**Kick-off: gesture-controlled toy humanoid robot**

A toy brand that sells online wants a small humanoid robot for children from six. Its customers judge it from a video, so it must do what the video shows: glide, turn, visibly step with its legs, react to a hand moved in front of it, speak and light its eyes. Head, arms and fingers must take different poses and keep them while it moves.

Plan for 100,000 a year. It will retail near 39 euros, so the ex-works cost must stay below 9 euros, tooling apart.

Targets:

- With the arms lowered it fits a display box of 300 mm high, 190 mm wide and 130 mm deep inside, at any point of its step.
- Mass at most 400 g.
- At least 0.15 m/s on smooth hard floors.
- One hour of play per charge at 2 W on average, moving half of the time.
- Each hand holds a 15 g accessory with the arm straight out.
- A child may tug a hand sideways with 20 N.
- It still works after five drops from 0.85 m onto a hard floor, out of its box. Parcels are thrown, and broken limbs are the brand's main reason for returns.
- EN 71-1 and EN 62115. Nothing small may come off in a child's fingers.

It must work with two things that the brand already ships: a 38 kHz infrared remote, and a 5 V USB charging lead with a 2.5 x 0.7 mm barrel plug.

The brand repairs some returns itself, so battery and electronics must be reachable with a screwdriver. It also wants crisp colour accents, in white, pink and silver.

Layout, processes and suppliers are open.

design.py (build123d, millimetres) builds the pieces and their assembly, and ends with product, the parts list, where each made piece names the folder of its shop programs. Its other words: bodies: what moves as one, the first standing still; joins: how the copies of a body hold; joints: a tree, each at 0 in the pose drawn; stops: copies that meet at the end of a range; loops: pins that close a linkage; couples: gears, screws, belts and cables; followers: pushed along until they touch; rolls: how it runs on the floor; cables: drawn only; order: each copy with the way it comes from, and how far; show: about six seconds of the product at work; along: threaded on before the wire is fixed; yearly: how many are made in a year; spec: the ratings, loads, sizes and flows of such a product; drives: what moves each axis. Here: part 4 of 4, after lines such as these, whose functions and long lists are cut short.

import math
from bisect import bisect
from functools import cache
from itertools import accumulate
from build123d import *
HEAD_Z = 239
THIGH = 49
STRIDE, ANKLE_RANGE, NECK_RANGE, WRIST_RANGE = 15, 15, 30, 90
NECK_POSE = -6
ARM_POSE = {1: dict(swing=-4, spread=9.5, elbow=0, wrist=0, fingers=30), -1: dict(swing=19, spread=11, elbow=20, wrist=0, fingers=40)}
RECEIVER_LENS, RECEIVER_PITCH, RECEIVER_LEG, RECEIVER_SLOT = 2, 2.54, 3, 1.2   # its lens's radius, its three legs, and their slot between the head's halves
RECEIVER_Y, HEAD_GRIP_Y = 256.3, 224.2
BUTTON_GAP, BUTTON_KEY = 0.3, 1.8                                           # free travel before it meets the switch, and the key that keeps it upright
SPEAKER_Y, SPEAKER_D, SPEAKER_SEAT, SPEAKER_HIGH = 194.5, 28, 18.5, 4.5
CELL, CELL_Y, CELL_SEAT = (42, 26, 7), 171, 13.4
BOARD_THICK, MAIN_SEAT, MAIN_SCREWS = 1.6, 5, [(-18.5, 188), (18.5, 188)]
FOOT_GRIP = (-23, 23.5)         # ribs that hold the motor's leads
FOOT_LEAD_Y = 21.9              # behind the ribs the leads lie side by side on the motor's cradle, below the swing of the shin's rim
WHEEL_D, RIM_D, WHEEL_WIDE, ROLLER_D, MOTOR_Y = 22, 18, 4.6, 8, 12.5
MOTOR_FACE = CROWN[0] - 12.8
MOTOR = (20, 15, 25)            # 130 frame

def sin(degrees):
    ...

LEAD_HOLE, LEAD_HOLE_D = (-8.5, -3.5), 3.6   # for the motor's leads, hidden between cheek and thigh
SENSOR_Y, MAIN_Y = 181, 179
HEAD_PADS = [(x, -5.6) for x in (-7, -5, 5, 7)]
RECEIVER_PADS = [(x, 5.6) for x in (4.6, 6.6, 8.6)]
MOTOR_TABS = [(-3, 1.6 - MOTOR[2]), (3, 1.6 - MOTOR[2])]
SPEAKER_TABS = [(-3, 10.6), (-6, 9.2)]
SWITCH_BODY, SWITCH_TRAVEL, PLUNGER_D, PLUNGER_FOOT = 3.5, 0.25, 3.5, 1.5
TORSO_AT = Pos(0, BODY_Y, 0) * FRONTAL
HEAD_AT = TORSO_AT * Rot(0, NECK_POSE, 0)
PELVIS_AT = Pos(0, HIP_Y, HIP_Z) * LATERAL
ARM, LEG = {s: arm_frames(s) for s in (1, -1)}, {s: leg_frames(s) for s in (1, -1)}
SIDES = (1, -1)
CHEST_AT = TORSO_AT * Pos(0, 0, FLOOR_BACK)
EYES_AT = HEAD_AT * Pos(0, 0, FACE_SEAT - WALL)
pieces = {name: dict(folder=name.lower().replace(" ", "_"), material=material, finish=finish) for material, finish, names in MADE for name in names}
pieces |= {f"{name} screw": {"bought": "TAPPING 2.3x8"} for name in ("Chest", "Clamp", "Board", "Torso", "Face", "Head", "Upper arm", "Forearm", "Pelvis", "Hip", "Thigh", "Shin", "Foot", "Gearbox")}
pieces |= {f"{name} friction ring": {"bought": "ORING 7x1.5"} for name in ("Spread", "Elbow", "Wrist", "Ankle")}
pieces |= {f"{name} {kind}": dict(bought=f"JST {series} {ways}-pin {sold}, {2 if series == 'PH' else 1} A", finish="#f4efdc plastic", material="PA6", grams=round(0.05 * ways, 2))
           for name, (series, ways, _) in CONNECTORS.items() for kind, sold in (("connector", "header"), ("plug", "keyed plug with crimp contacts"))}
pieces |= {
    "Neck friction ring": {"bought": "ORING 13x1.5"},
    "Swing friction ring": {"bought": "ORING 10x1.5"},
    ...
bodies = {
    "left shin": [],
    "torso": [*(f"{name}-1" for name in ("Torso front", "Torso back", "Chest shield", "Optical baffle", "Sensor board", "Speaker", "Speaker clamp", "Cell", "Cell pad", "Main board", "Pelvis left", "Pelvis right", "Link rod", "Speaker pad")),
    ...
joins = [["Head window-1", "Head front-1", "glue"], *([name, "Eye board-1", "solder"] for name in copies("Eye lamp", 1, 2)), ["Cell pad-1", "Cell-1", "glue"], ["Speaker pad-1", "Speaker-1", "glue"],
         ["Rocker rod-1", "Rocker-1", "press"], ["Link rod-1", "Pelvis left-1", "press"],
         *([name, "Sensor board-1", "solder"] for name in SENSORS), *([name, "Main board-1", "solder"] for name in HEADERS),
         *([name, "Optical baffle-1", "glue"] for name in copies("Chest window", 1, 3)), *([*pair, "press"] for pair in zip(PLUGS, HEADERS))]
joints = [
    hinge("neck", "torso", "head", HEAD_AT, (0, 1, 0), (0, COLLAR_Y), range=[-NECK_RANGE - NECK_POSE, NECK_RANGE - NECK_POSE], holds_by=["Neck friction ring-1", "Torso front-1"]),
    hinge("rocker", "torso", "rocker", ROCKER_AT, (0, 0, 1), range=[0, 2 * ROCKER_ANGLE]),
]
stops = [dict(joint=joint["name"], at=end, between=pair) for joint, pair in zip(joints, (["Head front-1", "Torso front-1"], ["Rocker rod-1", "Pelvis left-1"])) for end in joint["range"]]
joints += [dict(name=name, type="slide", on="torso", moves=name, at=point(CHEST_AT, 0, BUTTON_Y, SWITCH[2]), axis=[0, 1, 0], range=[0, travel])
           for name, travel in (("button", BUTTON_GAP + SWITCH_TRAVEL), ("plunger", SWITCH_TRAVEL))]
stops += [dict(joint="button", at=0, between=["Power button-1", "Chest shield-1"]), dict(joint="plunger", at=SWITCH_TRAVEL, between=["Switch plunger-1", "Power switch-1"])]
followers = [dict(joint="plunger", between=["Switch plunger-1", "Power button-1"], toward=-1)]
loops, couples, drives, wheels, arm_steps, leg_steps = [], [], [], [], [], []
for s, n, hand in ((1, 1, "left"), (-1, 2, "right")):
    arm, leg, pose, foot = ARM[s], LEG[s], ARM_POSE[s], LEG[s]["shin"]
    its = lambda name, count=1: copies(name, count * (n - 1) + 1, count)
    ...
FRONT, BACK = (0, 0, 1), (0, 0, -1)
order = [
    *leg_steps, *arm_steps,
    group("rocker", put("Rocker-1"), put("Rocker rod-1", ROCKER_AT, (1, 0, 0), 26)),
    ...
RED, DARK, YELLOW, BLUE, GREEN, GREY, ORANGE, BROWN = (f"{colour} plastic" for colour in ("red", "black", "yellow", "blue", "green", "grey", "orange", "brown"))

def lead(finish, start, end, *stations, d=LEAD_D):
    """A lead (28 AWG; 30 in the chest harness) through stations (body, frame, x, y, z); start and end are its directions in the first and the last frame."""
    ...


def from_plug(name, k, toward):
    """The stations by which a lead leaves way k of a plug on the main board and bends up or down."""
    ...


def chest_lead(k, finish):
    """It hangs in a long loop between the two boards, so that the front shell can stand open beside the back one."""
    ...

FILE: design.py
def motor_lead(side, k, finish):
    hand, leg, shift = "left" if side > 0 else "right", LEG[side], k - 0.5
    thigh, shin, foot = (f"{hand} {name}" for name in ("thigh", "shin", "foot"))
    tab, along = MOTOR_TABS[k]
    return lead(finish, FRONT, (0, -1, 0), *from_plug(f"{hand.title()} motor", k, -1),
                *(("torso", TORSO_AT, side * x + shift, y, z) for x, y, z in ((12, 179, 3), (10, 170, 1.2), (6.6, 157, 1.4), (6.2, 151, 4))),
                *(("torso", PELVIS_AT, x, y + shift * bend, side * z + shift * (1 - abs(bend))) for x, y, z, bend in ((-3.6, 10, 5.3, 0), (-5.4, 1, 6, 0), (*LEAD_HOLE, 12.6, side), (*LEAD_HOLE, 17.6, side))),
                *((thigh, leg["thigh"], x, y, -side * z + shift) for x, y, z in ((-10, -11, 5), (-9.5, -24, 4), (-6.8, -39, 2.4), (-9.5, -54, 0))),
                *((shin, leg["shin"], x, y, shift) for x, y in ((-9, 72), (0, 56), (-1.5, 38))),
                *((foot, leg["shin"], x, y, z) for x, y, z in ((-10.5, 24.2, shift), (-14, FOOT_LEAD_Y, shift), (-17, FOOT_LEAD_Y, shift), (FOOT_GRIP[0], FOOT_GRIP[1] + shift, 0), (FOOT_GRIP[0] - 3, FOOT_GRIP[1] + 0.8 + shift, -tab * 0.1),
                                                                (MOTOR_FACE + along + 3, 25, -tab * 0.7), (MOTOR_FACE + along, MOTOR_Y + MOTOR[1] / 2 + 2, -tab))))


# Rails: the cell gives 3.7 V and may give 2 A; the robot takes 1.4 A at most, through a 1.1 A polyfuse and the power latch that the chest button sets; a regulator makes 3.3 V, 0.1 A, from it;
# the charge socket brings 5 V, 0.3 A, through a 0.5 A polyfuse, a diode and a clamp to the TP4056 charger, which reads the cell's thermistor; the controller senses it and keeps the motors off.
# Left and right motor: the two bridges of the DRV8847 (good for 0.7 A each, and held to 0.55 A at start and stall by their shunts), two leads through pelvis, thigh and shin. Speaker: PAM8302 amplifier, two leads.
# Two infrared emitters, gesture receiver, button, socket and charge lamp: pins of the ATtiny3216 and the charger, by the eight-lead chest harness.
# Eye lamps (switched by a transistor) and remote receiver: the four-lead head harness through the hollow neck. Moves are timed; there is no encoder, brake or stop button.
BOARD_BACK, EYES_BACK = CHEST_AT * Pos(0, SENSOR_Y, -BOARD_THICK), EYES_AT * Pos(0, HEAD_Z, -BOARD_THICK)
cables = [
    *(motor_lead(side, k, finish) for side in SIDES for k, finish in enumerate((RED, DARK))),
    *(lead(finish, FRONT, (0, -1, 0), *(ends := from_plug("Cell", k, 1)), ("torso", TORSO_AT, ends[0][2] - 1, 203.2, 3), ("torso", TORSO_AT, ends[0][2] - 2.5, 203, -4), ("torso", TORSO_AT, ends[0][2] - 4.5, 197, -9.5),
           ("torso", TORSO_AT, ends[0][2] - 4.5, CELL_Y + CELL[1] / 2, -9.5)) for k, finish in enumerate((RED, DARK, YELLOW))),
    *(lead(finish, FRONT, BACK, *(ends := from_plug("Speaker", k, 1)), ("torso", TORSO_AT, ends[0][2] + 2, 203.4, 3), ("torso", TORSO_AT, x, SPEAKER_Y + y, SPEAKER_HIGH - SPEAKER_SEAT - 1.6))
      for k, (finish, (x, y)) in enumerate(zip((BLUE, GREY), SPEAKER_TABS[::-1]))),
    *(chest_lead(k, finish) for k, finish in enumerate((RED, DARK, YELLOW, GREEN, BLUE, GREY, ORANGE, BROWN))),
    *(lead(finish, FRONT, FRONT, from_plug("Head", k, 1)[0], *(("torso", TORSO_AT, (k - 1.5) * fan, height, z) for fan, height, z in ((1.8, 199.6, 11.6), (1.4, 203.4, 7.5), (1.1, 205.6, 2.4), (1, 210, 0))), ("head", HEAD_AT, k - 1.5, 220, 0), ("head", HEAD_AT, k - 1.5, HEAD_GRIP_Y, 0), ("head", HEAD_AT, (k - 1.5) * 1.15, 227.5, 0), ("head", HEAD_AT, x * 0.55, 232, 2), ("head", EYES_BACK, x, y, 0))
      for k, (finish, (x, y)) in enumerate(zip((RED, DARK, BLUE, YELLOW), HEAD_PADS))),
    *(lead(finish, (0, -1, 0), FRONT, ("head", HEAD_AT, RECEIVER_PITCH * (k - 1), RECEIVER_Y - RECEIVER_LEG, 0), ("head", HEAD_AT, RECEIVER_PITCH * (k - 1) + 0.6, 248.5, 0.8), ("head", EYES_BACK, x, y, 0))
      for k, (finish, (x, y)) in enumerate(zip((YELLOW, DARK, RED), RECEIVER_PADS))),
]

STEP_TURN = round(math.degrees(4 * THIGH * sin(STRIDE) / (WHEEL_D / 2)))


def arms(left, right):
    return {f"{hand} {name}": angle - ARM_POSE[s][name.split()[-1]] for s, hand, angles in ((1, "left", left), (-1, "right", right))
            for name, angle in zip(("shoulder swing", "shoulder spread", "elbow", "wrist", "fingers"), angles)}


show = [
    {"move": {"neck": 32, **arms((165, 30, 25, -70, 0), (70, 40, 70, 70, 60))}, "seconds": 1},
    {"move": {"neck": -NECK_POSE, **arms((15, 10, 60, 0, 45), (15, 10, 60, 0, 45))}, "seconds": 1},
    {"move": {"button": BUTTON_GAP + SWITCH_TRAVEL}, "seconds": 0.2},
    {"light": True, "move": {"button": 0}, "seconds": 0.3},
    {"move": {"left hip": -2 * STRIDE}, "seconds": 0.7},
    {"move": {"left hip": 0, "left wheel": STEP_TURN}, "seconds": 0.7},
    {"move": {"left hip": -2 * STRIDE}, "seconds": 0.7},
    {"move": {"left hip": 0, "left wheel": 2 * STEP_TURN}, "seconds": 0.7},
    {"move": {"left wheel": 0}, "seconds": 1},
]

product = {
    "name": "Gesture-controlled toy humanoid robot",
    "yearly": 100000,
    "pieces": pieces, "bodies": bodies, "joins": joins, "joints": joints, "stops": stops, "loops": loops, "couples": couples, "followers": followers, "drives": drives, "cables": cables, "order": order, "show": show,
    "rolls": {"along": [0, -1, 0], "wheels": wheels, "driven_by": "left wheel"},
    "spec": {"size": [165, None, 265], "grams": 350, "volts": 3.7, "watts": 2, "run_hours": 1},
}
